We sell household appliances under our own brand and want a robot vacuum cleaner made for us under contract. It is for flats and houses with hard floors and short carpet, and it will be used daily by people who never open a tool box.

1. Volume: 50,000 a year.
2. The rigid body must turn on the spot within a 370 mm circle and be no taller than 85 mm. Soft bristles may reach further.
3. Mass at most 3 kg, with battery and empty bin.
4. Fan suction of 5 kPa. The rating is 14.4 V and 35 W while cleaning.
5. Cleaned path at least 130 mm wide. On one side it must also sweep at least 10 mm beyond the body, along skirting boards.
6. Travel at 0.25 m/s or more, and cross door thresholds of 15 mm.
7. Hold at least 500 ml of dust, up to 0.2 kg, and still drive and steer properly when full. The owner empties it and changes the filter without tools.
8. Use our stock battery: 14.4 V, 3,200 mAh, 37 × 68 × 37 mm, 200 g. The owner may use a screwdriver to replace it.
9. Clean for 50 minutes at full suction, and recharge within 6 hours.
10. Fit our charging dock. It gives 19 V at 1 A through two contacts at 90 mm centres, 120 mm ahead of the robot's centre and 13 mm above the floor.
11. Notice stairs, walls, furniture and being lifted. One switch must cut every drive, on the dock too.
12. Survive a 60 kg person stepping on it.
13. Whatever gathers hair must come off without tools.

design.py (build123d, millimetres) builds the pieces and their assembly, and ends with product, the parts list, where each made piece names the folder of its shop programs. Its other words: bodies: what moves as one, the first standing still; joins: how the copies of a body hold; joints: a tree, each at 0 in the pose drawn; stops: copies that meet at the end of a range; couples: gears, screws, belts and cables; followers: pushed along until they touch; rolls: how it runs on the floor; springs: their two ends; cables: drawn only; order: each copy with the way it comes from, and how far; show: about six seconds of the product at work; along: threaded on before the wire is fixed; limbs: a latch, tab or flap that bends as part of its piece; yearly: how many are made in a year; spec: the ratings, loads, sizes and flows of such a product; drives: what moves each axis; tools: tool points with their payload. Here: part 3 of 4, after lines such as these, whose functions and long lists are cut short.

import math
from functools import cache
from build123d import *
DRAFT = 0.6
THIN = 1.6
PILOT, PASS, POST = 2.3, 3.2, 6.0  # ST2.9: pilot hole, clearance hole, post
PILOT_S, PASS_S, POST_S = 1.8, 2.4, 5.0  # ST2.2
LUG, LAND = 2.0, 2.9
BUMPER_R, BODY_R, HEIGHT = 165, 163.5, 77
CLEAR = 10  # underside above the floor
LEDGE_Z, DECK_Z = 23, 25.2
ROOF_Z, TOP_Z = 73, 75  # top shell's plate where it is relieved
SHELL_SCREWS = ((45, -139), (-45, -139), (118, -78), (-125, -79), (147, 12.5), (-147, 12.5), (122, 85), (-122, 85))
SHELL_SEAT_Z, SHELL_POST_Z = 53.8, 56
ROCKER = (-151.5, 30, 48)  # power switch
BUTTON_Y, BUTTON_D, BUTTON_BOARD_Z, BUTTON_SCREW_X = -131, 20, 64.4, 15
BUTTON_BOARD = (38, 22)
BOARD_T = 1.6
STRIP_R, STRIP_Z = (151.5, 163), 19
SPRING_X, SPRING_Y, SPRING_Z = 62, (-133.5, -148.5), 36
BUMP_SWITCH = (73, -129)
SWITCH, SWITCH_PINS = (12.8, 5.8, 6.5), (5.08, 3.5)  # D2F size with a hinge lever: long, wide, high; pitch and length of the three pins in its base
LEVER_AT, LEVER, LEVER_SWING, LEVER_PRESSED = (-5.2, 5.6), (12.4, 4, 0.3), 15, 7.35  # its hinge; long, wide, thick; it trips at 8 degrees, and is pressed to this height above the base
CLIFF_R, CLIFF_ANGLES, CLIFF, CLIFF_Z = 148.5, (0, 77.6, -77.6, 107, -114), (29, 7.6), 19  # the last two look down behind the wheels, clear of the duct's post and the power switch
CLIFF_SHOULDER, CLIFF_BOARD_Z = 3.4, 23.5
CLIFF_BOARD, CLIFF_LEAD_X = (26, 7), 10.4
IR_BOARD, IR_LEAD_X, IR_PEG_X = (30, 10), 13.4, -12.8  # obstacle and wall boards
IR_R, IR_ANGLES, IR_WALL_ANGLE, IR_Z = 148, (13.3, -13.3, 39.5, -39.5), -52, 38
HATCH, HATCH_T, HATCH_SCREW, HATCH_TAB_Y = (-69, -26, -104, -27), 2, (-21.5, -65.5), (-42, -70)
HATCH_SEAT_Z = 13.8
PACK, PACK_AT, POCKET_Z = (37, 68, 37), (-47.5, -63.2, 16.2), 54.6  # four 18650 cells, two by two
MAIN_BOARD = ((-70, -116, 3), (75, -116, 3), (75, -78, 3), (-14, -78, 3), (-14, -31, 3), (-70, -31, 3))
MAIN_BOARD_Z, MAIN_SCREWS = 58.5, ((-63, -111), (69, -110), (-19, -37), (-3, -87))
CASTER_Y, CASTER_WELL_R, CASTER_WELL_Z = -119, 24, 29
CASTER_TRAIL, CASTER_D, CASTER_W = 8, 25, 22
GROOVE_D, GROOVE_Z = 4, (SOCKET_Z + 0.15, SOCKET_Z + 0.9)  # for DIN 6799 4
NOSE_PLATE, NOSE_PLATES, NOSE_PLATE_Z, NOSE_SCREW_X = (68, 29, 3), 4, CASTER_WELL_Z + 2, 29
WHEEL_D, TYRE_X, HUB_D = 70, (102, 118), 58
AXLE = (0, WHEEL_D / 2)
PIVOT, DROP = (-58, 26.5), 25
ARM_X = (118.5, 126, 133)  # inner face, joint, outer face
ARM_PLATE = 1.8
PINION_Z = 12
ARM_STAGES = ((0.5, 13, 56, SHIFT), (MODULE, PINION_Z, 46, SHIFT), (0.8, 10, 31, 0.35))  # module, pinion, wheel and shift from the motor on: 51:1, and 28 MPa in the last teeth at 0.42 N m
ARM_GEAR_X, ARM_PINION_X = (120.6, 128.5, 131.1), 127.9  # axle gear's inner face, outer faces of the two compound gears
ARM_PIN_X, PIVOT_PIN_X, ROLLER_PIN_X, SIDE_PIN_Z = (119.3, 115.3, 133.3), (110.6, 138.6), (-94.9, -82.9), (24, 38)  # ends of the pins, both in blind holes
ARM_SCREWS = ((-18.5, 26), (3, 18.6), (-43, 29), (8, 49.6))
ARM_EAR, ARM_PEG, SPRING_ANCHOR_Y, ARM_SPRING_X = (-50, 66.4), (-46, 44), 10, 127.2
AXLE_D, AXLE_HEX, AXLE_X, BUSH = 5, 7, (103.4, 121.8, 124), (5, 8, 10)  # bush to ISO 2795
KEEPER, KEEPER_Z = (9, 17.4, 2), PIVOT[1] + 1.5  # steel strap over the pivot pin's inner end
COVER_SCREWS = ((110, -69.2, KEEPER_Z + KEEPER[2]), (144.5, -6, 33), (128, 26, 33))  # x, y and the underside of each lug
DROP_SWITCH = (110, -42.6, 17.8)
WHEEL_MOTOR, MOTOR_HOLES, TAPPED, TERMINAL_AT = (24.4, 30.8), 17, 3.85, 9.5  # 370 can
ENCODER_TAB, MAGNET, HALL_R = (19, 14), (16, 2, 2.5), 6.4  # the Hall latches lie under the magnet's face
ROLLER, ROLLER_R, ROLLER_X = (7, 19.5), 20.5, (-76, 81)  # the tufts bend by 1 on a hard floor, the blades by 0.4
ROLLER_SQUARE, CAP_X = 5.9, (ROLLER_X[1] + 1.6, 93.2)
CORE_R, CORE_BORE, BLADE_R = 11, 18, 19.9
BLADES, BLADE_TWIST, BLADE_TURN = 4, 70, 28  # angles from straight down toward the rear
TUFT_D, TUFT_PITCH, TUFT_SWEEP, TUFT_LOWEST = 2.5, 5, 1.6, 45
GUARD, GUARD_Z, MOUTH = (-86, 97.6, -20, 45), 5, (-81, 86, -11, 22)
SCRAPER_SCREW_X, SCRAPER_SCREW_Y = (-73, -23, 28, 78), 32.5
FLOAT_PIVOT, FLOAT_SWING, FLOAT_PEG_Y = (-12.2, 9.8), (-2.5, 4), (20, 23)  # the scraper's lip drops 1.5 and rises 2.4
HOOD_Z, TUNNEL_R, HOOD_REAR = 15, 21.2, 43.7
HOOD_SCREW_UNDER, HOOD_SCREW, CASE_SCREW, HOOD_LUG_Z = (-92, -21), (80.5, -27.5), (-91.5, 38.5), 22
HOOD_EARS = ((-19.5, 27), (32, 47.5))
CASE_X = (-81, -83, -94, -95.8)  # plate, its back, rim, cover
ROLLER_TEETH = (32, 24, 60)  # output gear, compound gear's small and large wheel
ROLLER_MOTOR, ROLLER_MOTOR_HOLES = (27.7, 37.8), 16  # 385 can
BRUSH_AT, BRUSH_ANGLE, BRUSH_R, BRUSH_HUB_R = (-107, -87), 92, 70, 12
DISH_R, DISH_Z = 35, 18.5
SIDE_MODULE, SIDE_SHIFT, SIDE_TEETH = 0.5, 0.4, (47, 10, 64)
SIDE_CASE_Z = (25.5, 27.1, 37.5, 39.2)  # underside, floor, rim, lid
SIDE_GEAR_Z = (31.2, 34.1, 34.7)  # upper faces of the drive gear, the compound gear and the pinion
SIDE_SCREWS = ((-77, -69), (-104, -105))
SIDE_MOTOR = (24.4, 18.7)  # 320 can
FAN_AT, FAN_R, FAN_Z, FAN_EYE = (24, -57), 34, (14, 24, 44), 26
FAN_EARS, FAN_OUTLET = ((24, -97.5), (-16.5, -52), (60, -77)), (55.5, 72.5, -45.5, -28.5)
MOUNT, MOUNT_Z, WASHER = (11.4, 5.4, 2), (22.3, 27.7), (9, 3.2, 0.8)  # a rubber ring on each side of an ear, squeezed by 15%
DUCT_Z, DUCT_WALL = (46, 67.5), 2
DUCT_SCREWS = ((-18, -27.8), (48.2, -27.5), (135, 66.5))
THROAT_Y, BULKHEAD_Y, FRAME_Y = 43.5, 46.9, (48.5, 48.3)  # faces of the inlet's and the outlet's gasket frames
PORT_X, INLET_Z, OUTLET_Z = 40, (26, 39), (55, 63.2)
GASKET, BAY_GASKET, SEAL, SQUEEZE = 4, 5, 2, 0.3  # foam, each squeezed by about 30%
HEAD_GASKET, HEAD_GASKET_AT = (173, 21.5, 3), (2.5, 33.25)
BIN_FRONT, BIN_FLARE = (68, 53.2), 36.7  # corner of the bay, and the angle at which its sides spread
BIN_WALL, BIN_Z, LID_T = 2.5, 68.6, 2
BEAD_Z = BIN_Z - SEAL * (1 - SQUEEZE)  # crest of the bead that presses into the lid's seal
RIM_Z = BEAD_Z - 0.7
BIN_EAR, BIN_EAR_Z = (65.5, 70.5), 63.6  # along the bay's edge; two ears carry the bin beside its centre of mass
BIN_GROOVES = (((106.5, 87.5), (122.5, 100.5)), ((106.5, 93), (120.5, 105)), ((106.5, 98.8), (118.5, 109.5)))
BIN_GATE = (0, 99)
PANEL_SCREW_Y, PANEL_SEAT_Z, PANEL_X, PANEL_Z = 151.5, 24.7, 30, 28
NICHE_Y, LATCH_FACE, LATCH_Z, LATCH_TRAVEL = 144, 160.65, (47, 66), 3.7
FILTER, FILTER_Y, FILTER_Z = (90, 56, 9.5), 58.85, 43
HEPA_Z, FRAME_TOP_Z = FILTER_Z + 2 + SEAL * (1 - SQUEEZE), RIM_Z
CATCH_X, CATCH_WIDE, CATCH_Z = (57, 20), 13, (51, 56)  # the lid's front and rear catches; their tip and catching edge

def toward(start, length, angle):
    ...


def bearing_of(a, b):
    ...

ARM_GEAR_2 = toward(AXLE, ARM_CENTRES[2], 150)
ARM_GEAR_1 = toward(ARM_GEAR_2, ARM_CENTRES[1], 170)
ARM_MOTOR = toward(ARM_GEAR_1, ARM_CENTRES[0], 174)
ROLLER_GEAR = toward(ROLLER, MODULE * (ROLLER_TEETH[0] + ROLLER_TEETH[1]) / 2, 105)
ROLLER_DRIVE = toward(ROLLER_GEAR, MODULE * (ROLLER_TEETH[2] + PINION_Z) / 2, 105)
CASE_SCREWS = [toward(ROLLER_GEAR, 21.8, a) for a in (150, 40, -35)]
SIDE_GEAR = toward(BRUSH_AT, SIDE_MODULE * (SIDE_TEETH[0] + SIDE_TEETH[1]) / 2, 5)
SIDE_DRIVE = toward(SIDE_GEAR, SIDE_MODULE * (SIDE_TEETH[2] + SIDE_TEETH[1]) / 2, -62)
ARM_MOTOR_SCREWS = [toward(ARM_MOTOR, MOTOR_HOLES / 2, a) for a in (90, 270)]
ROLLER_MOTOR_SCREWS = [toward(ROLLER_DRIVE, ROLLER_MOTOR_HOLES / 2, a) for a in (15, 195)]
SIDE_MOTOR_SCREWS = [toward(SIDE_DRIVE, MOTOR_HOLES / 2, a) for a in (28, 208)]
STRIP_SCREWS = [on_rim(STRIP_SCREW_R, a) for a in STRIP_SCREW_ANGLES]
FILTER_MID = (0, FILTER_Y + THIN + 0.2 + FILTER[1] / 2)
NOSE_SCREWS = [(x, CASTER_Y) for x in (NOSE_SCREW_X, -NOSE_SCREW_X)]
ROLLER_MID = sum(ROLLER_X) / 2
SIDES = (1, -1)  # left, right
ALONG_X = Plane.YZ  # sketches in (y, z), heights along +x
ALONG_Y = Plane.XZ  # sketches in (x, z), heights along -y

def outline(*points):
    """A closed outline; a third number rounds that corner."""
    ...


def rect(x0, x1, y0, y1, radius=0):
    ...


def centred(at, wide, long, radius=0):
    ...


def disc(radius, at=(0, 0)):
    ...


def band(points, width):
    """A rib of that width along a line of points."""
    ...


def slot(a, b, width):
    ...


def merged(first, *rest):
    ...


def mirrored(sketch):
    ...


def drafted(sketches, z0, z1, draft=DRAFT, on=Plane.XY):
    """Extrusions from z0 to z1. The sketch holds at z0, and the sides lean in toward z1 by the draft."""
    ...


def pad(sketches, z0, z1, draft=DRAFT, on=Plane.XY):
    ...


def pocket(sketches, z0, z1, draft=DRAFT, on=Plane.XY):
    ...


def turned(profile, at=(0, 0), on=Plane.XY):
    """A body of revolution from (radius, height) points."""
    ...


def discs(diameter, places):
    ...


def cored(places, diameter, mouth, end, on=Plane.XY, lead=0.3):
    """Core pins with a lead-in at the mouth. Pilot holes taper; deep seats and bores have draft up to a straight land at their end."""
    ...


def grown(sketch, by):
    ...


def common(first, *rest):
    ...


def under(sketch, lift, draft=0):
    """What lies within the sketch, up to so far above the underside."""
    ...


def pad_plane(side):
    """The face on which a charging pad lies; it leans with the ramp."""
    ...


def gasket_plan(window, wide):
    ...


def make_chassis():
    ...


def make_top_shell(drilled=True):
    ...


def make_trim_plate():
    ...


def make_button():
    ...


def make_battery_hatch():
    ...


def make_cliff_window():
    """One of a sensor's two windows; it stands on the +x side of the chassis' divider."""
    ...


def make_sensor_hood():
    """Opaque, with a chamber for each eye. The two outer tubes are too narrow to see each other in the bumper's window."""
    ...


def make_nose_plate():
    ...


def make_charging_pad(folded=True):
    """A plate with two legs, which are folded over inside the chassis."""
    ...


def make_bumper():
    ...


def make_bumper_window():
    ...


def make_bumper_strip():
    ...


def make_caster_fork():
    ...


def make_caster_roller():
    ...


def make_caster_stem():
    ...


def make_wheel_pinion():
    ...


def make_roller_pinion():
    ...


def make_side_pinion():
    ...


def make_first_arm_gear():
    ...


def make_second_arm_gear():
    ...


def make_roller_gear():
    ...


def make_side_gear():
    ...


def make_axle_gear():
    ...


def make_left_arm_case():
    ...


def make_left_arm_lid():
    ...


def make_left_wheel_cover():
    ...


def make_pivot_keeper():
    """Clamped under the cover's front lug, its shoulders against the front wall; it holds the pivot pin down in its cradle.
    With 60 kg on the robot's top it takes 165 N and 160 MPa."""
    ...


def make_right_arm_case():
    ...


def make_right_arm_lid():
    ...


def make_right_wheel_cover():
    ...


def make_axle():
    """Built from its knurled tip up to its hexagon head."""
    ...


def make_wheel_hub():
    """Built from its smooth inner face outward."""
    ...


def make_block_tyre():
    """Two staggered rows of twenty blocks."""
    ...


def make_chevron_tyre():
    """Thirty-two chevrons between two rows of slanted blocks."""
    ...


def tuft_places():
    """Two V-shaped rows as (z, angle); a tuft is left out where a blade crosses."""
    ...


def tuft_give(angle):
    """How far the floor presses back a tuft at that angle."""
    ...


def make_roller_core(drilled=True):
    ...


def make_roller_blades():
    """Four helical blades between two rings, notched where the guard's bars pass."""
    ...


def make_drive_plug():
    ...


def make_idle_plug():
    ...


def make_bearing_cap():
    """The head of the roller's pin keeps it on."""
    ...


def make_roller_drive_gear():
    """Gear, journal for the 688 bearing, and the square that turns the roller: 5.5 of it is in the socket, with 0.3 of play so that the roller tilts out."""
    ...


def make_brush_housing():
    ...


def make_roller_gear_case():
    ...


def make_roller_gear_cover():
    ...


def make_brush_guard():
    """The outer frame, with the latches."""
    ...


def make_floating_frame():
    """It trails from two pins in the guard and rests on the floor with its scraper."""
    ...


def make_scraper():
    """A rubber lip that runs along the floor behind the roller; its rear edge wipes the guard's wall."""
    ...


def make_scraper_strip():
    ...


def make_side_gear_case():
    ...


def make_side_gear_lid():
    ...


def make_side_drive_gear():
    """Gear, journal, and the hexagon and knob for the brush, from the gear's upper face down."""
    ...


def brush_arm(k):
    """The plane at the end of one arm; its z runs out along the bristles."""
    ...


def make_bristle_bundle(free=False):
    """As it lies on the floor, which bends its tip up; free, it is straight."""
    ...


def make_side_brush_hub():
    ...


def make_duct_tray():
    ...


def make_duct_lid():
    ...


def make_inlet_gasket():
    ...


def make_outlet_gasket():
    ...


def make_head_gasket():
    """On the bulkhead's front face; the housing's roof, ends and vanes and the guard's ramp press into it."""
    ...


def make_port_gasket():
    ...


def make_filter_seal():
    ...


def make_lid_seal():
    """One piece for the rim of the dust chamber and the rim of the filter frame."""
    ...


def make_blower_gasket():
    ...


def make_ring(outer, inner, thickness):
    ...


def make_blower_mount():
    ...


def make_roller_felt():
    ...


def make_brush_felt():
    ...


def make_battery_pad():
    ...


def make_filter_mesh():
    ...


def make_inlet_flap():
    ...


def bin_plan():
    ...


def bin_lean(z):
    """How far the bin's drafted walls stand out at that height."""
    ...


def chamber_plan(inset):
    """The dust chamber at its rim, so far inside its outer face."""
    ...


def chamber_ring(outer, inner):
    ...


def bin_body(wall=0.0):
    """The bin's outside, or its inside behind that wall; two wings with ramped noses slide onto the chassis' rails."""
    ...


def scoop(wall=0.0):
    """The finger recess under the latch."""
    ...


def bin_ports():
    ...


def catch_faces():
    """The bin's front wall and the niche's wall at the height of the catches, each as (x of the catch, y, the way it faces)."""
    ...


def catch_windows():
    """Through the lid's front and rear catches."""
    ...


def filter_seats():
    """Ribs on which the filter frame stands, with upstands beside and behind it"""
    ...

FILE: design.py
def make_bin():
    screw = (0, PANEL_SCREW_Y)
    with BuildPart() as box:
        add(bin_body())
        # The niche of the latch is walled off from the dust
        niche = rect(-PANEL_X - 2.2, PANEL_X + 2.2, NICHE_Y - 3, 170) - rect(-PANEL_X + 0.2, PANEL_X - 0.2, NICHE_Y, 171)
        boss = drafted(slot(screw, (0, NICHE_Y - 1), 15.2) & rect(-10, 10, NICHE_Y - 1, 170), CLEAR, PANEL_SEAT_Z + LUG)
        ribs = drafted(mirrored(rect(CATCH_X[1] - 3.8, CATCH_X[1] + 3.8, NICHE_Y - 2, NICHE_Y + 0.45)), CATCH_Z[0] - 1, CLEAR, -DRAFT)  # they fill the mould's shadow under the barbs
        add(bin_body(BIN_WALL) - [scoop(BIN_WALL), *drafted(niche, CLEAR, BIN_Z + 3), *boss, *ribs, *filter_seats()], mode=Mode.SUBTRACT)
        pocket(rect(-PANEL_X, PANEL_X, 155, 170), PANEL_Z, BIN_Z + 1, -DRAFT)
        # Narrow beads press into the lid's seal and the bay's two gaskets
        pad(chamber_ring(0.75, 1.65), RIM_Z, BEAD_Z, 0)
        for z, y in zip((INLET_Z, OUTLET_Z), FRAME_Y):
            pad(gasket_plan(z, 3) - gasket_plan(z, 1.8), -BIN_FRONT[1] - 1, -y - BAY_GASKET * (1 - SQUEEZE), 3, ALONG_Y)
        # Barbs for the lid, outside its seal: square in front, and ramped in the niche, where the lid is levered off
        for (x, y, way), ramp in zip(catch_faces(), (0, 0.55)):
            barb = outline((y - way, CATCH_Z[1]), (y + 0.1 * way, CATCH_Z[1]), (y + 0.9 * way, CATCH_Z[1] + ramp), (y + 0.9 * way, CATCH_Z[1] + 1.1), (y - 0.2 * way, CATCH_Z[1] + 3.6), (y - way, CATCH_Z[1] + 3.6))
            for s in SIDES:
                pad(barb, s * (x - 3.7), s * (x + 3.7), 0, ALONG_X)
        # Two ears rest on the bay's walls
        along_edge = Plane(Pos(*BIN_FRONT) * Rot(0, 0, BIN_FLARE) * ALONG_X.location)
        ear = drafted(outline((1.5, BIN_EAR_Z), (-2.6, BIN_EAR_Z), (-4.4, BIN_EAR_Z + 1.5), (-4.4, RIM_Z), (1.5, RIM_Z)), *BIN_EAR, 0, along_edge)[0]
        add([ear, ear.mirror(Plane.YZ)])
        # Underside: scoop with its screw, three grooves at each corner, and the ring round the gate
        pocket(disc(3.8, BIN_GATE) - disc(2.7, BIN_GATE), CLEAR - 1, CLEAR + 0.3, 0)
        grooves = [g for a, b in BIN_GROOVES for s in mirrored(outline((a[0], a[1] - 1.7), (b[0] + 0.7, b[1] - 1.2), (b[0] - 0.7, b[1] + 1.2), (a[0], a[1] + 1.7))) for g in under(s, 1.4)]
        add([scoop(), *grooves, *drafted(disc(5.6, screw), CLEAR, PANEL_SEAT_Z), *drafted(disc(PASS / 2, screw), CLEAR, PANEL_Z, 0), *bin_ports()], mode=Mode.SUBTRACT)
    return box.part


def filter_plan(more=0.0):
    return centred(FILTER_MID, FILTER[0] + 0.4 + 2 * more, FILTER[1] + 0.4 + 2 * more, 2.2 + more)


def make_bin_lid():
    """Ribbed, and held at four points round the filter: the seals' 9 N bow it by about 0.15 of their 0.6 squeeze."""
    half, tip = CATCH_WIDE / 2, CATCH_Z[0]
    with BuildPart() as lid:
        pad(grown(bin_plan(), bin_lean(BIN_Z)) - rect(-6.4, 6.4, LATCH_FACE - 6.6, 170), BIN_Z, BIN_Z + LID_T, 0)
        # A lip inside the seal, ribs beside and behind the filter, and four fingers that press the filter onto its seal
        ribs = merged(*mirrored(rect(51.3, 52.7, 40, 170)), rect(-170, 170, 129.3, 130.7), *mirrored(rect(52, 170, 91.3, 92.7))) & chamber_plan(4)
        pad(merged(chamber_ring(3.4, 4.8), ribs) - rect(-51.3, 51.3, 40, 70), BIN_Z, BIN_Z - 7)
        pad([centred((s * (FILTER[0] / 2 - 2), FILTER_Y + y), 1.5, 8) for s in SIDES for y in (12, FILTER[1] - 8)], BIN_Z, HEPA_Z + FILTER[2])
        # Four catches, each 0.65 over its barb; the thumbs lift the front pair by their flared tips
        for (x, y, way), flare in zip(catch_faces(), (0.7, 0)):
            catch = outline(*[(y + out * way, z) for out, z in ((0.1, BIN_Z), (0.27, tip + 2), (0.6 + flare, tip), (1.58 + flare, tip), (1.6, tip + 2), (1.8, BIN_Z))])
            pad(mirrored(rect(x - half, x + half, *sorted((y + 1.8 * way, y - way)))), BIN_Z, BIN_Z + LID_T, 0)
            add([common(drafted(catch, -80, 80, 0, ALONG_X)[0], side) for side in drafted(mirrored(rect(x - half, x + half, 0, 170)), BIN_Z, tip - 1)])
        add([s for pair in catch_windows() for s in pair], mode=Mode.SUBTRACT)
    return lid.part


def frame_window():
    return drafted(rect(-PORT_X, PORT_X, *OUTLET_Z, 2), -FILTER_Y + 2, -FILTER_Y - 3, on=ALONG_Y)


def make_filter_frame():
    middle, rear = FILTER_MID[1], FILTER_Y + FILTER[1] + 2 * THIN
    with BuildPart() as frame:
        pad(filter_plan(THIN), FILTER_Z, FRAME_TOP_Z, -DRAFT)
        # A fin to lift it by; turned the wrong way round, the frame stands on the bin's rim with it and the lid can't shut
        pad(rect(-0.8, 0.8, rear - 1, rear + 7), FILTER_Z, FRAME_TOP_Z, -DRAFT)
        pad(filter_plan(1.4) - filter_plan(0.5), FRAME_TOP_Z, BEAD_Z, 0)
        add(drafted(filter_plan(), FILTER_Z, BIN_Z, -DRAFT)[0].split(Plane.XY.offset(FILTER_Z + 1.5)), mode=Mode.SUBTRACT)
        pocket([centred((x, middle), 26, FILTER[1] - 7, 2) for x in (-28.5, 0, 28.5)], FILTER_Z - 1, FILTER_Z + 2, 0)
        add(frame_window(), mode=Mode.SUBTRACT)
    return frame.part


def panel_body():
    face = disc(BODY_R - 0.6 + bin_lean(PANEL_Z)) & rect(-PANEL_X + 0.25, PANEL_X - 0.25, NICHE_Y + 0.6, 170)
    return drafted(face, PANEL_Z + 0.1, BIN_Z - 0.1, -DRAFT)[0]


def latch_window():
    return drafted(rect(-7.3, 7.3, LATCH_Z[0] + 3, LATCH_Z[1] - 3, 1.5), -LATCH_FACE, -BODY_R - 1, -DRAFT, ALONG_Y)


def make_rear_panel():
    screw = (0, PANEL_SCREW_Y)
    with BuildPart() as panel:
        add(panel_body())
        foot = drafted(rect(-12, 12, NICHE_Y, 170), PANEL_Z - 1, PANEL_Z + 2, 0)
        guides = drafted(mirrored(rect(8.95, 11, NICHE_Y + 1.5, 170)), PANEL_Z, BIN_Z)
        add(drafted(disc(BODY_R - 2.6 + bin_lean(PANEL_Z)), PANEL_Z - 0.5, BIN_Z + 1, -DRAFT)[0] - (foot + guides), mode=Mode.SUBTRACT)
        pad(disc(POST / 2 + 0.2, screw), PANEL_Z + 1, LATCH_Z[0] - 10)
        pad(disc(POST / 2 + 0.2, screw), PANEL_Z + 1, PANEL_SEAT_Z + LUG, 0)
        pad(disc(2.1, screw), LATCH_Z[0] - 10, LATCH_Z[0] - 7.5, 5)  # peg for the spring
        add(latch_window() + cored([screw], PILOT, PANEL_SEAT_Z + LUG, LATCH_Z[0] - 11.5), mode=Mode.SUBTRACT)
    return panel.part

def make_bin_latch():
    """A hollow slider; its hook stands behind the top shell's lip until the thumb pushes it down."""
    (z0, z1), face = LATCH_Z, LATCH_FACE
    with BuildPart() as latch:
        pad(merged(rect(-9, 9, z0, z1, 1), *mirrored(rect(3.2, 4.6, z0 - 1.6, z0 + 1))), -face, -NICHE_Y + 0.25, on=ALONG_Y)
        pad(rect(-7, 7, z0 + 3.2 + LATCH_TRAVEL - 0.2, z1 - 3, 1.5), -face, -BODY_R + 0.7, 0, ALONG_Y)
        pad([rect(-5.5, 5.5, z, z + 1.2) for z in (55, 57.5, 60)], -BODY_R + 0.7, -BODY_R + 0.1, 0, ALONG_Y)
        pad(outline((face, z1 - 1), (face, TOP_Z - 1.7), (face - 0.7, TOP_Z - 0.8), (face - 6, BIN_Z + LID_T - 0.2), (face - 6, z1 - 1)), -6, 6, 0, ALONG_X)
        pocket(mirrored(rect(1, 4.2, z1, TOP_Z)), 7 - face, 2 - face, on=ALONG_Y)
        pocket(rect(-7.3, 7.3, z0 + 1.8, z1 - 1.8, 0.5), 1 - NICHE_Y, 1.6 - face, on=ALONG_Y)
        pocket(rect(-5.3, 5.3, z0 + LATCH_TRAVEL + 4.8, z1 - 4.7), 2 - face, -face - 0.6, 0, ALONG_Y)
    return latch.part


# Circuit boards, bare

def make_board(sketch, openings=()):
    with BuildPart() as board:
        pad(sketch, 0, BOARD_T, 0)
        if openings:
            pocket(list(openings), -1, 3, 0)
    return board.part


def make_main_board():
    return make_board(outline(*MAIN_BOARD), discs(PASS, MAIN_SCREWS))


def make_button_board():
    return make_board(centred((0, 0), *BUTTON_BOARD, 1), discs(PASS_S, [(s * BUTTON_SCREW_X, 0) for s in SIDES]))


def make_cliff_board():
    return make_board(centred((0, 0), *CLIFF_BOARD))


def make_infrared_board():
    return make_board(centred((0, 0), *IR_BOARD), [disc(0.75, (IR_PEG_X, 0))])


def make_encoder_board():
    return make_board(merged(disc(WHEEL_MOTOR[0] / 2), rect(-ENCODER_TAB[0], 0, -ENCODER_TAB[1] / 2, ENCODER_TAB[1] / 2, 1)), [disc(3.4), *discs(2.2, [(0, s * TERMINAL_AT) for s in SIDES])])


# Bought parts

def make_screw(diameter, length, head, high):
    r, tip = diameter / 2, 0.8 * diameter if diameter != 2.5 else 0.3
    with BuildPart() as screw:
        add(turned([(0, -length), (0.2 * r if diameter != 2.5 else r - tip, -length), (r, tip - length), (r, 0), (head / 2, 0), (head / 2, 0.55 * high), (head / 3, high), (0, high)]))
        pocket(merged(centred((0, 0), head / 2, 0.7), centred((0, 0), 0.7, head / 2)), high + 0.1, high / 3, 0)
    return screw.part


def make_pin(diameter, length):
    r, edge = diameter / 2, diameter / 10
    with BuildPart() as pin:
        add(turned([(0, 0), (r - edge, 0), (r, edge), (r, length - edge), (r - edge, length), (0, length)]))
    return pin.part


def make_headed_pin():
    """3 x 16; the knurled half is pressed into the idle plug, and the smooth half is the journal."""
    with BuildPart() as pin:
        add(turned([(0, 0), (1.2, 0), (1.5, 0.3), (1.5, 16), (2.6, 16), (2.6, 17.9, 1.7), (0, 17.9)]))
    return pin.part


def make_spring(outer, wire, length):
    return make_ring(outer, outer - 2 * wire, length)


def make_clip():
    """DIN 6799, for a groove of 4."""
    with BuildPart() as clip:
        pad(disc(4.5) - disc(GROOVE_D / 2) - rect(0, 5, -1.7, 1.7), 0, 0.7, 0)
    return clip.part


def make_motor_can(size, boss, spacing, shaft):
    """A brushed can motor: its face at z = 0, two tapped holes along y, two terminals behind."""
    r, long = size[0] / 2, size[1]
    with BuildPart() as can:
        add(turned([(shaft / 2 + 0.03, 1.6), (boss / 2, 1.6), (boss / 2, 0), (r, 0, 0.8), (r, -long), (3.2, -long), (3.2, -long - 1.5), (shaft / 2 + 0.03, -long - 1.5),
                    (shaft / 2 + 0.03, 2 - long), (r - 4, 2 - long), (r - 4, -4), (shaft / 2 + 0.03, -4)]))
        pad([centred((0, s * TERMINAL_AT), 2, 0.5) for s in SIDES], -long, -long - 3.5, 0)
        pocket(discs(2.5, [(0, s * spacing / 2) for s in SIDES]), 1, -TAPPED, 0)
    return can.part


def make_motor_rotor(size, shaft, front, tail=1.5):
    r, long, s = size[0] / 2 - 4.4, size[1], shaft / 2
    with BuildPart() as rotor:
        add(turned([(0, front), (s - 0.2, front), (s, front - 0.2), (s, -4.1), (r, -4.1), (r, 6 - long), (2.5, 6 - long), (2.5, 2.1 - long), (s, 2.1 - long), (s, -long - tail), (0, -long - tail)]))
    return rotor.part


def make_blower_housing():
    """Volute with an upturned outlet, three ears, and the motor with its driver board beneath."""
    (z0, z1, z2), (x0, x1, y0, y1) = FAN_Z, FAN_OUTLET
    volute = lambda wall: merged(disc(FAN_R - 1.5 + wall, FAN_AT), outline((FAN_AT[0] + 18, FAN_AT[1] - 24 - wall), (x1 + wall, y0 - 8 - wall), (x1 + wall, y1 + wall), (x0 - wall, y1 + wall), (x0 - wall, y0), FAN_AT))
    with BuildPart() as blower:
        pad(volute(1.5) + rect(x0 - 3, x1 + 3, y0 - 3, y1 + 3, 3), z1 + 0.5, z2, 0)
        pad([slot(p, toward(p, 8, bearing_of(p, FAN_AT)), MOUNT[0]) for p in FAN_EARS], z1, z1 + LUG, 0)
        add(turned([(0, z0), (21, z0), (21, z0 + 1.2), (15, z0 + 1.2), (15, z1 + 1), (0, z1 + 1)], FAN_AT))
        pocket(volute(0), z1 + 2, z2 - 1.5, 0)
        pocket([disc(FAN_EYE / 2, FAN_AT), rect(x0, x1, y0, y1, 2)], z2 - 2, z2 + 1, 0)
        pocket(discs(MOUNT[1] + 0.6, FAN_EARS) + [disc(1.53, FAN_AT)], z0 + 2, z1 + 3, 0)
    return blower.part


def make_blower_impeller():
    z0, z1, z2 = FAN_Z
    vane = band([toward((0, 0), 11 + 4 * k, 14 * k) for k in range(5)], 1)
    with BuildPart() as impeller:
        add(turned([(0, z0 + 2.05), (1.5, z0 + 2.05), (1.5, z1 + 3), (28, z1 + 3), (28, z1 + 4), (8, z1 + 4), (3, z1 + 9), (0, z1 + 9)]))
        pad([Rot(0, 0, 40 * k) * vane for k in range(9)], z1 + 3.5, z2 - 3.5, 0)
        pad(disc(28) - disc(FAN_EYE / 2), z2 - 3.5, z2 - 2.3, 0)
    return impeller.part


def make_switch_body():
    (long, wide, high), (pitch, pin), (x, z) = SWITCH, SWITCH_PINS, LEVER_AT
    with BuildPart() as switch:
        pad(centred((0, 0), long, wide), 0, high, 0)
        pad([centred((k * pitch, 0), 0.4, 0.9) for k in (-1, 0, 1)], 0, -pin, 0)
        pocket(disc(0.65, LEVER_AT) + rect(x - 0.3, x + 0.55, z, high + 1), -LEVER[1] / 2 - 0.05, LEVER[1] / 2 + 0.05, 0, ALONG_Y)
    return switch.part


def make_switch_lever():
    (long, wide, thick), knee = LEVER, (LEVER_AT[0], SWITCH[2] + 0.5)
    with BuildPart() as lever:
        pad(disc(0.6, LEVER_AT) + band([LEVER_AT, knee, toward(knee, long, LEVER_SWING)], thick), -wide / 2, wide / 2, 0, ALONG_Y)
    return lever.part


def make_key_body():
    with BuildPart() as key:
        pad(centred((0, 0), 6, 6), 0, 3.5, 0)
        pocket(disc(1.75), 1.7, 4, 0)
    return key.part


def make_key_plunger():
    with BuildPart() as plunger:
        pad(disc(1.7), 2, 4.5, 0)
    return plunger.part


def make_rocker_switch():
    with BuildPart() as rocker:
        pad(centred((0, 0), 21, 15), 0, 2, 0)
        pad(centred((0, 0), 19, 12.7), 0, -11, 0)
        pad([centred((s * 3.5, 0), 0.8, 4.8) for s in SIDES], -11, -17.1, 0)
        pad(outline((-8.3, 2), (8.3, 2), (8.3, 5.1), (-8.3, 3)), -5, 5, 0, ALONG_Y)
    return rocker.part


def make_bearing_ring(inner):
    return make_ring(10.6, 8, 5) if inner else make_ring(16, 10.7, 5)


def make_battery_pack():
    """Four 18650 cells in a shrink sleeve, with their protection board in the groove between two of them."""
    wide, long, high = PACK
    cells = merged(*discs(wide / 2, [(x * wide / 4, high / 2 + z * high / 4) for x in SIDES for z in SIDES]), centred((0, high / 2), wide - 3, high / 2), centred((0, high / 2), wide / 2, high - 3))
    with BuildPart() as pack:
        pad(cells, -long / 2, long / 2, 0, ALONG_Y)
    return pack.part


def make_filter():
    wide, long, high = FILTER
    pleats = band([(2.5 - wide / 2 + k * (wide - 5) / 24, 0.9 + (high - 1.8) * (k % 2)) for k in range(25)], 0.4)
    with BuildPart() as hepa:
        pad(centred((0, 0), wide, long, 2) - centred((0, 0), wide - 6, long - 6), 0, high, 0)
        pad(pleats, 2.5 - long / 2, long / 2 - 2.5, 0, ALONG_Y)
    return hepa.part


def make_tuft():
    with BuildPart() as tuft:
        pad(disc(TUFT_D / 2), CORE_R - 2.6, ROLLER_R, 0, ALONG_X)
    return tuft.part


# Placing

def across(side, x, at, spin=0.0, way=1):
    """On an axis along x through at = (y, z): the piece's z points outward on that side, or with way = -1 inward."""
    return Plane((side * x, *at), x_dir=(0, *toward((0, 0), 1, spin)), z_dir=(side * way, 0, 0)).location


def upright(at, z, spin=0.0, way=1):
    return Plane((at[0], at[1], z), x_dir=(*toward((0, 0), 1, spin), 0), z_dir=(0, 0, way)).location


def facing_rear(y, z, lean=0.0):
    """A flat piece across the robot, its thickness running from y toward the rear."""
    return Location((0, y, z), (lean - 90, 0, 0))


def in_mesh(spin, at, teeth, other, other_teeth):
    """The turn that sets a gear into the gaps of its mate."""
    line = bearing_of(at, other)
    return line + 180 + 180 / other_teeth - (spin - line) * teeth / other_teeth


def looking_out(angle, z):
    return Rot(0, 0, angle) * Plane((0, BOARD_T / 2 - IR_R, z + IR_BOARD[0] / 2), x_dir=(0, 0, 1), z_dir=(0, -1, 0)).location


def looking_down(angle):
    return Rot(0, 0, angle) * upright((0, -CLIFF_R), CLIFF_BOARD_Z + BOARD_T, 180 * (angle > 0), -1)


def drop_switch(side):
    return upright((side * DROP_SWITCH[0], DROP_SWITCH[1]), DROP_SWITCH[2], 90 - 90 * side)


def bump_switch(side):
    return Plane((side * BUMP_SWITCH[0], BUMP_SWITCH[1], DECK_Z + SWITCH[0] / 2), x_dir=(0, 0, 1), z_dir=(0, -1, 0)).location


ARM_SPIN_2 = in_mesh(0, AXLE, ARM_STAGES[2][2], ARM_GEAR_2, ARM_STAGES[2][1])
ARM_SPIN_1 = in_mesh(ARM_SPIN_2, ARM_GEAR_2, ARM_STAGES[1][2], ARM_GEAR_1, ARM_STAGES[1][1])
ARM_SPIN_0 = in_mesh(ARM_SPIN_1, ARM_GEAR_1, ARM_STAGES[0][2], ARM_MOTOR, ARM_STAGES[0][1])
ROLLER_SPIN_1 = in_mesh(-90, ROLLER, ROLLER_TEETH[0], ROLLER_GEAR, ROLLER_TEETH[1])
ROLLER_SPIN_0 = in_mesh(ROLLER_SPIN_1, ROLLER_GEAR, ROLLER_TEETH[2], ROLLER_DRIVE, PINION_Z)
SIDE_SPIN_1 = in_mesh(BRUSH_ANGLE, BRUSH_AT, SIDE_TEETH[0], SIDE_GEAR, SIDE_TEETH[1])
SIDE_SPIN_0 = in_mesh(SIDE_SPIN_1, SIDE_GEAR, SIDE_TEETH[2], SIDE_DRIVE, SIDE_TEETH[1])
MOTOR_BACK = ARM_X[0] - WHEEL_MOTOR[1]
ARM_SPRING = (5.4, 0.6, SPRING_ANCHOR_Y - ARM_EAR[0] - 3.2)  # outside, wire, fitted length
BUMPER_SPRING = (6, 0.4, SPRING_Y[0] - SPRING_Y[1])
LATCH_SPRING = (5.6, 0.5, 10)
INLET_MID, OUTLET_MID = sum(INLET_Z) / 2, sum(OUTLET_Z) / 2
BIN_INSIDE_Y = BIN_FRONT[1] + 0.7 + BIN_WALL - bin_lean(INLET_MID)

HEAD_GASKET_Y = BULKHEAD_Y - 1.3 + bin_lean(HEAD_GASKET_AT[1]) - HEAD_GASKET[2]
LOOKOUTS = [*[looking_out(a, IR_Z) for a in IR_ANGLES], looking_out(IR_WALL_ANGLE, SIDE_CASE_Z[3])]

ROLLER_PLACE, BRUSH_PLACE = across(1, ROLLER_MID, ROLLER, -90), upright(BRUSH_AT, 0, BRUSH_ANGLE)
CASTER_AXLE = (CASTER_Y + CASTER_TRAIL, CASTER_D / 2)
KEY_PLACE = Location((0, BUTTON_Y, BUTTON_BOARD_Z + BOARD_T))
MAGNET_X, BUSH_X = MOTOR_BACK - 3.7, ARM_X[0] + ARM_PLATE - BUSH[2]
DRIVE_GEAR_X, ROLLER_GEAR_X, ROLLER_PINION_X = CASE_X[0] - 9.2, CASE_X[2] + 0.4, CASE_X[2] + 3.5

if __name__ == "__main__":
    screw, small_screw, long_screw = make_screw(2.9, 9.5, 5.5, 2.4), make_screw(2.2, 6.5, 4.2, 1.83), make_screw(2.2, 13, 4.2, 1.83)
    case_screw, deep_screw, motor_screw, gear_pin = make_screw(2.2, 9.5, 4.2, 1.83), make_screw(2.9, 13, 5.5, 2.4), make_screw(2.5, 5, 5, 2.1), make_pin(2, 14)
    first_gear, second_gear, axle_gear, pinion, axle, hub = make_first_arm_gear(), make_second_arm_gear(), make_axle_gear(), make_wheel_pinion(), make_axle(), make_wheel_hub()
    wheel_motor, wheel_rotor = make_motor_can(WHEEL_MOTOR, 6.4, MOTOR_HOLES, 2), make_motor_rotor(WHEEL_MOTOR, 2, 12.7, 6.2)
    switch, lever, infrared, encoder = make_switch_body(), make_switch_lever(), make_infrared_board(), make_encoder_board()
    cliff_window, charging_pad, tuft, bundle, mount = make_cliff_window(), make_charging_pad(), make_tuft(), make_bristle_bundle(), make_blower_mount()
    bush, magnet, pivot_pin, port_gasket = make_ring(BUSH[1], BUSH[0], BUSH[2]), make_ring(*MAGNET), make_pin(3, 28), make_port_gasket()
    arm_spring, bumper_spring, keeper, washer = make_spring(*ARM_SPRING), make_spring(*BUMPER_SPRING), make_pivot_keeper(), make_ring(*WASHER)
    long_pin, float_pin, cliff_board, hood = make_pin(2, 18), make_pin(2, 8), make_cliff_board(), make_sensor_hood()
    nose_plate, nose_screw = make_nose_plate(), make_screw(2.9, 19, 5.5, 2.4)
    assembly = Compound(children=[
        Location() * make_chassis(),  # Chassis-1
        Location() * make_top_shell(),  # Top shell-1
        *[upright(p, SHELL_SEAT_Z, way=-1) * screw for p in SHELL_SCREWS],  # Shell screw
        Location((0, 0, TOP_Z)) * make_trim_plate(),  # Trim plate-1
        Location((0, BUTTON_Y, ROOF_Z)) * make_button(),  # Button-1
        Location((0, BUTTON_Y, BUTTON_BOARD_Z)) * make_button_board(),  # Button board-1
        *[upright((s * BUTTON_SCREW_X, BUTTON_Y), BUTTON_BOARD_Z, way=-1) * small_screw for s in SIDES],  # Button board screw
        KEY_PLACE * make_key_body(),  # Key switch-1
        KEY_PLACE * make_key_plunger(),  # Key plunger-1
        Location((0, 0, MAIN_BOARD_Z)) * make_main_board(),  # Main board-1
        *[upright(p, MAIN_BOARD_Z + BOARD_T) * screw for p in MAIN_SCREWS],  # Main board screw
        Plane(ROCKER, x_dir=(0, 0, 1), z_dir=(-1, 0, 0)).location * make_rocker_switch(),  # Power switch-1
        Location(PACK_AT) * make_battery_pack(),  # Battery-1
        Location((*PACK_AT[:2], POCKET_Z - 2)) * make_battery_pad(),  # Battery pad-1
        Location() * make_battery_hatch(),  # Battery hatch-1
        upright(HATCH_SCREW, HATCH_SEAT_Z - 1.8, way=-1) * small_screw,  # Hatch screw-1
        *[pad_plane(s).location * charging_pad for s in SIDES],  # Charging pad
        *[Rot(0, 0, a) * Location((0, -CLIFF_R, CLIFF_Z), (0, 0, turn)) * cliff_window for a in CLIFF_ANGLES for turn in (0, 180)],  # Cliff window
        *[looking_down(a) * cliff_board for a in CLIFF_ANGLES],  # Cliff board
        *[place * infrared for place in LOOKOUTS[:-1]],  # Obstacle board
        LOOKOUTS[-1] * infrared,  # Wall board-1
        *[place * Pos(0, 0, BOARD_T) * hood for place in LOOKOUTS],  # Sensor hood

        Location() * make_bumper(),  # Bumper-1
        Location() * make_bumper_window(),  # Bumper window-1
        Location() * make_bumper_strip(),  # Bumper strip-1
        *[upright(p, STRIP_Z + 1.9, way=-1) * small_screw for p in STRIP_SCREWS],  # Strip screw
        *[Location((s * SPRING_X, SPRING_Y[1], SPRING_Z), (-90, 0, 0)) * bumper_spring for s in SIDES],  # Bumper spring
        *[bump_switch(s) * switch for s in SIDES],  # Bump switch
        *[bump_switch(s) * lever for s in SIDES],  # Bump lever

        Location((0, CASTER_Y, 0)) * make_caster_fork(),  # Caster fork-1
        Location((0, CASTER_Y, 0)) * make_caster_stem(),  # Caster stem-1
        Location((0, CASTER_Y, GROOVE_Z[0] + 0.025)) * make_clip(),  # Caster clip-1
        across(1, -15, CASTER_AXLE) * make_pin(3, 30),  # Caster pin-1
        across(1, 0, CASTER_AXLE) * make_caster_roller(),  # Caster roller-1
        *[Location((0, CASTER_Y, NOSE_PLATE_Z + k * NOSE_PLATE[2])) * nose_plate for k in range(NOSE_PLATES)],  # Balance plate
        *[upright(p, NOSE_PLATE_Z + NOSE_PLATES * NOSE_PLATE[2]) * nose_screw for p in NOSE_SCREWS],  # Balance plate screw

        Location() * make_left_wheel_cover(),  # Left wheel cover-1
        Location() * make_right_wheel_cover(),  # Right wheel cover-1
        *[upright((s * x, y), z + LUG) * screw for s in SIDES for x, y, z in COVER_SCREWS[1:]],  # Cover screw
        *[upright((s * x, y), z + LUG) * deep_screw for s in SIDES for x, y, z in COVER_SCREWS[:1]],  # Keeper screw
        *[upright((s * x, y), KEEPER_Z) * keeper for s in SIDES for x, y, _ in COVER_SCREWS[:1]],  # Pivot keeper
        *[across(s, PIVOT_PIN_X[0], PIVOT) * pivot_pin for s in SIDES],  # Pivot pin
        *[Location((s * ARM_SPRING_X, SPRING_ANCHOR_Y - ARM_SPRING[2], ARM_EAR[1]), (-90, 0, 0)) * arm_spring for s in SIDES],  # Wheel spring
        *[drop_switch(s) * switch for s in SIDES],  # Drop switch
        *[drop_switch(s) * lever for s in SIDES],  # Drop lever
        Location() * make_left_arm_case(),  # Left arm case-1
        Location() * make_left_arm_lid(),  # Left arm lid-1
        Location() * make_right_arm_case(),  # Right arm case-1
        Location() * make_right_arm_lid(),  # Right arm lid-1
        *[across(s, ARM_X[2], p) * long_screw for s in SIDES for p in ARM_SCREWS],  # Arm screw
        *[across(s, ARM_PIN_X[0], ARM_GEAR_1) * gear_pin for s in SIDES],  # First gear pin
        *[across(s, ARM_PIN_X[1], ARM_GEAR_2) * long_pin for s in SIDES],  # Second gear pin
        *[across(s, BUSH_X, AXLE) * bush for s in SIDES],  # Axle bush
        *[across(s, ARM_X[0], ARM_MOTOR) * wheel_motor for s in SIDES],  # Wheel motor
        *[across(s, ARM_X[0], ARM_MOTOR) * wheel_rotor for s in SIDES],  # Wheel rotor
        *[across(s, ARM_X[0] + ARM_PLATE, p) * motor_screw for s in SIDES for p in ARM_MOTOR_SCREWS],  # Wheel motor screw
        *[across(s, MOTOR_BACK, ARM_MOTOR, way=-1) * encoder for s in SIDES],  # Encoder board
        *[across(s, MAGNET_X, ARM_MOTOR, way=-1) * magnet for s in SIDES],  # Encoder magnet
        *[across(s, ARM_PINION_X, ARM_MOTOR, ARM_SPIN_0) * pinion for s in SIDES],  # Wheel pinion
        *[across(s, ARM_GEAR_X[2], ARM_GEAR_1, ARM_SPIN_1, -1) * first_gear for s in SIDES],  # First arm gear
        *[across(s, ARM_GEAR_X[1], ARM_GEAR_2, ARM_SPIN_2, -1) * second_gear for s in SIDES],  # Second arm gear
        *[across(s, ARM_GEAR_X[0], AXLE) * axle_gear for s in SIDES],  # Axle gear
        *[across(s, AXLE_X[0], AXLE) * axle for s in SIDES],  # Axle
        *[across(s, TYRE_X[0] + 0.2, AXLE) * hub for s in SIDES],  # Wheel hub
        across(1, sum(TYRE_X) / 2, AXLE) * make_chevron_tyre(),  # Chevron tyre-1
        across(-1, sum(TYRE_X) / 2, AXLE) * make_block_tyre(),  # Block tyre-1

        Location() * make_brush_housing(),  # Brush housing-1
        *[upright(p, HOOD_LUG_Z + LUG) * screw for p in (HOOD_SCREW, CASE_SCREW)],  # Housing screw
        upright(HOOD_SCREW_UNDER, HOOD_Z - LUG, way=-1) * screw,  # Housing floor screw-1
        Location() * make_roller_gear_case(),  # Roller gear case-1
        *[across(1, CASE_X[0] + 2, p) * small_screw for p in HOOD_EARS],  # Ear screw
        Location() * make_roller_gear_cover(),  # Roller gear cover-1
        *[across(1, CASE_X[3], p, way=-1) * case_screw for p in CASE_SCREWS],  # Gear cover screw
        across(1, CASE_X[0], ROLLER_DRIVE, 105, -1) * make_motor_can(ROLLER_MOTOR, 10, ROLLER_MOTOR_HOLES, 2.3),  # Roller motor-1
        across(1, CASE_X[0], ROLLER_DRIVE, 105, -1) * make_motor_rotor(ROLLER_MOTOR, 2.3, 12.8),  # Roller rotor-1
        *[across(1, CASE_X[1], p, way=-1) * motor_screw for p in ROLLER_MOTOR_SCREWS],  # Roller motor screw
        across(1, ROLLER_PINION_X, ROLLER_DRIVE, ROLLER_SPIN_0, -1) * make_roller_pinion(),  # Roller pinion-1
        across(1, ROLLER_PIN_X[0], ROLLER_GEAR) * make_pin(2, 12),  # Roller gear pin-1
        across(1, ROLLER_GEAR_X, ROLLER_GEAR, ROLLER_SPIN_1) * make_roller_gear(),  # Roller gear-1
        across(1, DRIVE_GEAR_X, ROLLER, -90) * make_roller_drive_gear(),  # Roller drive gear-1
        across(1, CASE_X[0], ROLLER, way=-1) * make_bearing_ring(False),  # Bearing outer ring-1
        across(1, CASE_X[0], ROLLER, way=-1) * make_bearing_ring(True),  # Bearing inner ring-1
        ROLLER_PLACE * make_roller_core(),  # Roller core-1
        ROLLER_PLACE * Rot(0, 0, BLADE_TURN) * make_roller_blades(),  # Roller blades-1
        *[ROLLER_PLACE * Location((0, 0, z), (0, 0, a)) * Pos(-tuft_give(a), 0, 0) * tuft for z, a in tuft_places()],  # Tuft
        across(1, ROLLER_X[0], ROLLER, -90) * make_drive_plug(),  # Drive plug-1
        across(1, ROLLER_X[1], ROLLER, -90, -1) * make_idle_plug(),  # Idle plug-1
        across(1, ROLLER_X[1] - 8.5, ROLLER) * make_headed_pin(),  # Roller pin-1
        across(1, ROLLER_X[1], ROLLER) * make_roller_felt(),  # Roller felt-1
        across(1, CAP_X[0], ROLLER) * make_bearing_cap(),  # Bearing cap-1
        Location() * make_brush_guard(),  # Brush guard-1
        Location() * make_floating_frame(),  # Floating frame-1
        *[across(1, x + 4.5 * s, FLOAT_PIVOT, way=-s) * float_pin for x, s in ((MOUTH[1], 1), (MOUTH[0], -1))],  # Float pin
        Location() * make_scraper(),  # Scraper-1
        Location() * make_scraper_strip(),  # Scraper strip-1
        *[upright((x, SCRAPER_SCREW_Y), GUARD_Z + 0.9, way=-1) * small_screw for x in SCRAPER_SCREW_X],  # Scraper screw

        Location() * make_side_gear_case(),  # Side gear case-1
        Location() * make_side_gear_lid(),  # Side gear lid-1
        *[upright(p, SIDE_CASE_Z[3]) * deep_screw for p in SIDE_SCREWS],  # Side case screw
        upright(SIDE_DRIVE, SIDE_CASE_Z[3], 118, -1) * make_motor_can(SIDE_MOTOR, 6.4, MOTOR_HOLES, 2),  # Side motor-1
        upright(SIDE_DRIVE, SIDE_CASE_Z[3], 118, -1) * make_motor_rotor(SIDE_MOTOR, 2, 7.8),  # Side rotor-1
        *[upright(p, SIDE_CASE_Z[2], way=-1) * motor_screw for p in SIDE_MOTOR_SCREWS],  # Side motor screw
        upright(SIDE_DRIVE, SIDE_GEAR_Z[2], SIDE_SPIN_0, -1) * make_side_pinion(),  # Side pinion-1
        upright(SIDE_GEAR, SIDE_PIN_Z[0]) * gear_pin,  # Side gear pin-1
        upright(SIDE_GEAR, SIDE_GEAR_Z[1], SIDE_SPIN_1, -1) * make_side_gear(),  # Side gear-1
        upright(BRUSH_AT, SIDE_GEAR_Z[0], BRUSH_ANGLE, -1) * make_side_drive_gear(),  # Side drive gear-1
        upright(BRUSH_AT, DISH_Z - 1.5) * make_brush_felt(),  # Brush felt-1
        BRUSH_PLACE * make_side_brush_hub(),  # Side brush hub-1
        *[BRUSH_PLACE * brush_arm(k).location * bundle for k in range(3)],  # Bristle bundle

        Location() * make_blower_housing(),  # Blower-1
        Location((*FAN_AT, 0)) * make_blower_impeller(),  # Impeller-1
        *[upright(p, z) * mount for z in (MOUNT_Z[0], FAN_Z[1] + LUG) for p in FAN_EARS],  # Blower mount
        *[upright(p, MOUNT_Z[1]) * washer for p in FAN_EARS],  # Blower washer
        *[upright(p, MOUNT_Z[1] + WASHER[2]) * deep_screw for p in FAN_EARS],  # Blower screw
        Location((0, 0, FAN_Z[2])) * make_blower_gasket(),  # Blower gasket-1
        Location() * make_duct_tray(),  # Duct tray-1
        Location() * make_duct_lid(),  # Duct lid-1
        *[upright(p, DUCT_Z[0] + LUG) * screw for p in DUCT_SCREWS],  # Duct screw
        facing_rear(THROAT_Y - 0.15, OUTLET_MID) * port_gasket,  # Throat gasket-1
        facing_rear(FRAME_Y[1], OUTLET_MID) * make_outlet_gasket(),  # Outlet gasket-1
        facing_rear(FRAME_Y[0], INLET_MID) * make_inlet_gasket(),  # Inlet gasket-1
        Pos(HEAD_GASKET_AT[0], 0, 0) * facing_rear(HEAD_GASKET_Y, HEAD_GASKET_AT[1], -DRAFT) * make_head_gasket(),  # Head gasket-1

        Location() * make_bin(),  # Bin-1
        facing_rear(BIN_INSIDE_Y, INLET_MID, DRAFT) * make_inlet_flap(),  # Inlet flap-1
        Location() * make_bin_lid(),  # Bin lid-1
        Location() * make_filter_frame(),  # Filter frame-1
        facing_rear(FILTER_Y - GASKET - 0.17, OUTLET_MID) * port_gasket,  # Filter gasket-1
        Location((*FILTER_MID, FILTER_Z + 1.5)) * make_filter_mesh(),  # Filter mesh-1
        Location((*FILTER_MID, FILTER_Z + 2)) * make_filter_seal(),  # Filter seal-1
        Location((*FILTER_MID, HEPA_Z)) * make_filter(),  # HEPA filter-1
        Location((0, 0, BIN_Z - SEAL)) * make_lid_seal(),  # Lid seal-1
        Location() * make_rear_panel(),  # Rear panel-1
        upright((0, PANEL_SCREW_Y), PANEL_SEAT_Z, way=-1) * screw,  # Panel screw-1
        Location() * make_bin_latch(),  # Bin latch-1
        upright((0, PANEL_SCREW_Y), LATCH_Z[0] - LATCH_SPRING[2]) * make_spring(*LATCH_SPRING),  # Latch spring-1
    ])

# The product

def made(folder, material, finish="black plastic", **more):
    return {"folder": folder, "material": material, "finish": finish, **more}


def bought(name, finish, material, grams, **more):
    return {"bought": name, "finish": finish, "material": material, "grams": grams, **more}


def motor(name, grams, spacing):
    """The can with its two tapped holes, and the rotor."""
    tapped = [{"male": False, "d": 2.5, "pitch": 0.45, "from": [0, s * spacing / 2, 0], "to": [0, s * spacing / 2, -TAPPED]} for s in SIDES]
    return bought(name, "zinc steel", "steel", 0.65 * grams, threads=tapped), bought(name, "steel", "steel", 0.35 * grams)


def copies(name, last, first=1):
    return [f"{name}-{n}" for n in range(first, last + 1)]


def put(names, way=None, travel=30, **more):
    step = {"put": [names] if isinstance(names, str) else names}
    return step | ({"from": list(way), "travel": travel} if way else {}) | more


def hinge(name, on, at, axis, **more):
    return {"name": name, "type": "hinge", "on": on, "moves": name, "at": list(at), "axis": list(axis), **more}

def slide(name, on, at, axis, travel, **more):
    return hinge(name, on, at, axis, range=[0, travel], **more) | {"type": "slide"}


def mesh(follows, drive, teeth, between):
    return {"follows": follows, "drive": drive, "ratio": -teeth[1] / teeth[0], "between": between}


UP, DOWN, LEFT, RIGHT, FRONT, REAR = (0, 0, 1), (0, 0, -1), (1, 0, 0), (-1, 0, 0), (0, -1, 0), (0, 1, 0)
LOOKOUT_BOARDS = [*copies("Obstacle board", 4), "Wall board-1"]
TUFTS, BUNDLES = copies("Tuft", len(tuft_places())), copies("Bristle bundle", 3)
GREY, POM, NYLON, FOAM, SOFT = "#3c3c3c plastic", "acetal (POM)", "PA6-GF30", "dark grey foam", "soft polyurethane, 5 kPa at 30%"
MICRO_SWITCH, KEY_SWITCH, BLOWER = "sub-miniature micro switch with hinge lever, D2F-01FL size, 30 V 0.1 A", "tactile key switch 6 x 6, 12 V 50 mA", "brushless blower motor 14.4 V 25 W, 5 kPa, with driver"

pieces = {
    "Chassis": made("chassis", "PC-ABS", GREY), "Top shell": made("top_shell", "PC-ABS"), "Trim plate": made("trim_plate", "PC-ABS"),
    "Button": made("button", "PC", "grey plastic"), "Battery hatch": made("battery_hatch", "PC-ABS", GREY), "Cliff window": made("cliff_window", "PC", "#2c2c2c plastic"),
    "Charging pad": made("charging_pad", "brass C260", "nickel", set=True),
    "Bumper": made("bumper", "PC-ABS", "#2c2c2c plastic"), "Bumper window": made("bumper_window", "PC"), "Bumper strip": made("bumper_strip", "PC-ABS", GREY),
    "Caster fork": made("caster_fork", POM, "#2c2c2c plastic"), "Caster roller": made("caster_roller", POM), "Caster stem": made("caster_stem", "cold-heading steel C10C", "zinc steel"),
    "Left wheel cover": made("left_wheel_cover", "PC-ABS"), "Right wheel cover": made("right_wheel_cover", "PC-ABS"),
    "Pivot keeper": made("pivot_keeper", "structural steel S355", "zinc steel"), "Balance plate": made("balance_plate", "steel DC01", "zinc steel"), "Sensor hood": made("sensor_hood", "ABS"),
    "Left arm case": made("left_arm_case", NYLON, "#2c2c2c plastic"), "Left arm lid": made("left_arm_lid", NYLON, "#2c2c2c plastic"),
    "Right arm case": made("right_arm_case", NYLON, "#2c2c2c plastic"), "Right arm lid": made("right_arm_lid", NYLON, "#2c2c2c plastic"),
    "Wheel pinion": made("wheel_pinion", "PA6", "white plastic"), "First arm gear": made("first_arm_gear", POM, "white plastic"), "Second arm gear": made("second_arm_gear", POM, "white plastic"),
    "Axle gear": made("axle_gear", "PA6", "white plastic"), "Axle": made("axle", "cold-heading steel C10C", "zinc steel"), "Wheel hub": made("wheel_hub", "PC-ABS"),
    "Chevron tyre": made("chevron_tyre", "rubber NR", "black rubber"), "Block tyre": made("block_tyre", "rubber NR", "black rubber"),
    "Brush housing": made("brush_housing", "PC-ABS"), "Roller gear case": made("roller_gear_case", "PC-ABS"), "Roller gear cover": made("roller_gear_cover", "PC-ABS"),
    "Roller pinion": made("roller_pinion", "PA6", "white plastic"), "Roller gear": made("roller_gear", POM, "white plastic"), "Roller drive gear": made("roller_drive_gear", "PA6", "white plastic"),
    "Roller core": made("roller_core", "ABS"), "Roller blades": made("roller_blades", "TPE", "#2c2c2c rubber"),
    "Drive plug": made("drive_plug", "ABS"), "Idle plug": made("idle_plug", "ABS"), "Bearing cap": made("bearing_cap", POM), "Roller felt": made("roller_felt", "felt", "grey felt"),
    "Brush guard": made("brush_guard", "PC-ABS", GREY), "Floating frame": made("floating_frame", "PC-ABS", GREY),
    "Scraper": made("scraper", "rubber NR", "#2c2c2c rubber"), "Scraper strip": made("scraper_strip", "PC-ABS", GREY),
    "Side gear case": made("side_gear_case", "PC-ABS"), "Side gear lid": made("side_gear_lid", "PC-ABS"), "Side pinion": made("side_pinion", "PA6", "white plastic"),
    "Side gear": made("side_gear", POM, "white plastic"), "Side drive gear": made("side_drive_gear", "PA6", "white plastic"),
    "Brush felt": made("brush_felt", "felt", "grey felt"), "Side brush hub": made("side_brush_hub", "TPU", "#2c2c2c plastic"),
    "Duct tray": made("duct_tray", "PC-ABS"), "Duct lid": made("duct_lid", "PC-ABS"), "Blower mount": made("blower_mount", "rubber EPDM", "black rubber"),
    # The seals are soft polyurethane foam, 5 kPa at 30%: the bin seats with about 3 N, and its lid shuts with 9 N
    **{name: made(name.lower().replace(" ", "_"), "foam", FOAM, grade=SOFT) for name in ("Blower gasket", "Head gasket", "Inlet gasket", "Outlet gasket", "Filter seal", "Lid seal")},
    "Battery pad": made("battery_pad", "foam", FOAM),
    **{name: made("port_gasket", "foam", FOAM, grade=SOFT) for name in ("Throat gasket", "Filter gasket")},
    "Bin": made("bin", "PC", "#262626 plastic"), "Bin lid": made("bin_lid", "PC", "#262626 plastic"), "Filter frame": made("filter_frame", "PC", "grey plastic"),
    "Rear panel": made("rear_panel", "PC-ABS"), "Bin latch": made("bin_latch", POM, "grey plastic"),
    "Inlet flap": made("inlet_flap", "rubber EPDM", "black rubber"), "Filter mesh": made("filter_mesh", "fabric", "white fabric"),
    **{name: made(name.lower().replace(" ", "_"), "spring steel", "steel") for name in ("Wheel spring", "Bumper spring", "Latch spring")},
    **{name: made(name.lower().replace(" ", "_"), "FR4", "green") for name in ("Main board", "Button board", "Encoder board", "Cliff board")},
    **{name: made("infrared_board", "FR4", "green") for name in ("Obstacle board", "Wall board")},

    **{f"{name} screw": {"bought": "TAPPING 2.9x9.5"} for name in ("Shell", "Main board", "Cover", "Housing", "Housing floor", "Duct", "Panel")},
    **{f"{name} screw": {"bought": "TAPPING 2.9x13"} for name in ("Keeper", "Side case", "Blower")},
    **{f"{name} screw": {"bought": "TAPPING 2.2x6.5"} for name in ("Button board", "Hatch", "Strip", "Ear", "Scraper")},
    "Gear cover screw": {"bought": "TAPPING 2.2x9.5"}, "Arm screw": {"bought": "TAPPING 2.2x13"}, "Balance plate screw": {"bought": "TAPPING 2.9x19"},
    **{f"{name} motor screw": {"bought": "ISO7045 M2.5x5"} for name in ("Wheel", "Roller", "Side")},  # with a locking patch
    **{f"{name} gear pin": {"bought": "ISO2338 2x14"} for name in ("First", "Side")}, "Second gear pin": {"bought": "ISO2338 2x18"}, "Roller gear pin": {"bought": "ISO2338 2x12"},
    "Pivot pin": {"bought": "ISO2338 3x28"}, "Caster pin": {"bought": "ISO2338 3x30"}, "Caster clip": {"bought": "DIN6799 4"}, "Float pin": bought("dowel pin 2 x 8, knurled at one end", "steel", "steel", 0.2),
    "Roller pin": bought("knurled pin with round head 3 x 16, smooth shank, knurl 3.1 x 8 at the tip", "steel", "steel", 1.1),
    "Bearing outer ring": {"bought": "BEARING 688"}, "Bearing inner ring": {"bought": "BEARING 688"}, "Power switch": {"bought": "SWITCH rocker"},
    "Axle bush": bought("sintered bronze bush 5 x 8 x 10", "bronze", "sintered bronze", 2.1), "Blower washer": bought("large washer DIN 9021 M3", "zinc steel", "steel", 0.35),
    **dict(zip(("Wheel motor", "Wheel rotor"), motor("brushed DC motor 370, 12 V 2 W, knurled shaft", 51, MOTOR_HOLES))),
    **dict(zip(("Roller motor", "Roller rotor"), motor("brushed DC motor 385, 14.4 V 8 W, knurled shaft", 75, ROLLER_MOTOR_HOLES))),
    **dict(zip(("Side motor", "Side rotor"), motor("brushed DC motor 320, 12 V 1 W, knurled shaft", 28, MOTOR_HOLES))),
    "Blower": bought(BLOWER, "black plastic", "PBT", 115), "Impeller": bought(BLOWER, "black plastic", "PBT", 25),
    "Encoder magnet": bought("ferrite encoder magnet 16 x 2 x 2.5, 8 poles on its face", "dark grey", "ferrite", 1.9),
    "Battery": bought("Li-ion battery pack 4S 18650, 14.4 V 3200 mAh, with protection board and thermistor", "blue plastic", "lithium cells", 200),
    "HEPA filter": bought("pleated HEPA filter 90 x 56 x 9.5", "white", "paper", 10),
    "Tuft": bought("nylon bristle tuft 2.5", "#505050 plastic", "nylon bristles", 0.03, flexible=True), "Bristle bundle": bought("nylon bristle bundle 5 x 2", "white plastic", "nylon bristles", 0.4, flexible=True),
    "Key switch": bought(KEY_SWITCH, "black plastic", "PBT", 0.2), "Key plunger": bought(KEY_SWITCH, "black plastic", "PBT", 0.05),
    **{f"{name} switch": bought(MICRO_SWITCH, "black plastic", "PBT", 0.6) for name in ("Bump", "Drop")},
    **{f"{name} lever": bought(MICRO_SWITCH, "steel", "stainless steel", 0.1) for name in ("Bump", "Drop")},
}

bodies = {
    "body": ["Chassis-1"], "button": ["Button-1"], "key": ["Key plunger-1"], "fan": ["Impeller-1"], "latch": ["Bin latch-1"],
    "bumper": ["Bumper-1", "Bumper window-1", "Bumper strip-1", *copies("Strip screw", 8)],
    "caster": ["Caster fork-1", "Caster stem-1", "Caster clip-1", "Caster pin-1"], "caster roller": ["Caster roller-1"],
    "roller": ["Roller core-1", "Roller blades-1", *TUFTS, "Drive plug-1", "Idle plug-1", "Roller pin-1", "Roller felt-1", "Roller drive gear-1", "Bearing inner ring-1"],
    "floating frame": ["Floating frame-1", "Scraper-1", "Scraper strip-1", *copies("Scraper screw", 4)],
    "roller gear": ["Roller gear-1"], "roller rotor": ["Roller rotor-1", "Roller pinion-1"],
    "side brush": ["Side drive gear-1", "Side brush hub-1", "Brush felt-1", *BUNDLES], "side gear": ["Side gear-1"], "side rotor": ["Side rotor-1", "Side pinion-1"],
    "bin": [f"{name}-1" for name in ("Bin", "Inlet flap", "Bin lid", "Filter frame", "Filter gasket", "Filter mesh", "Filter seal", "HEPA filter", "Lid seal", "Rear panel", "Panel screw", "Latch spring")],
}
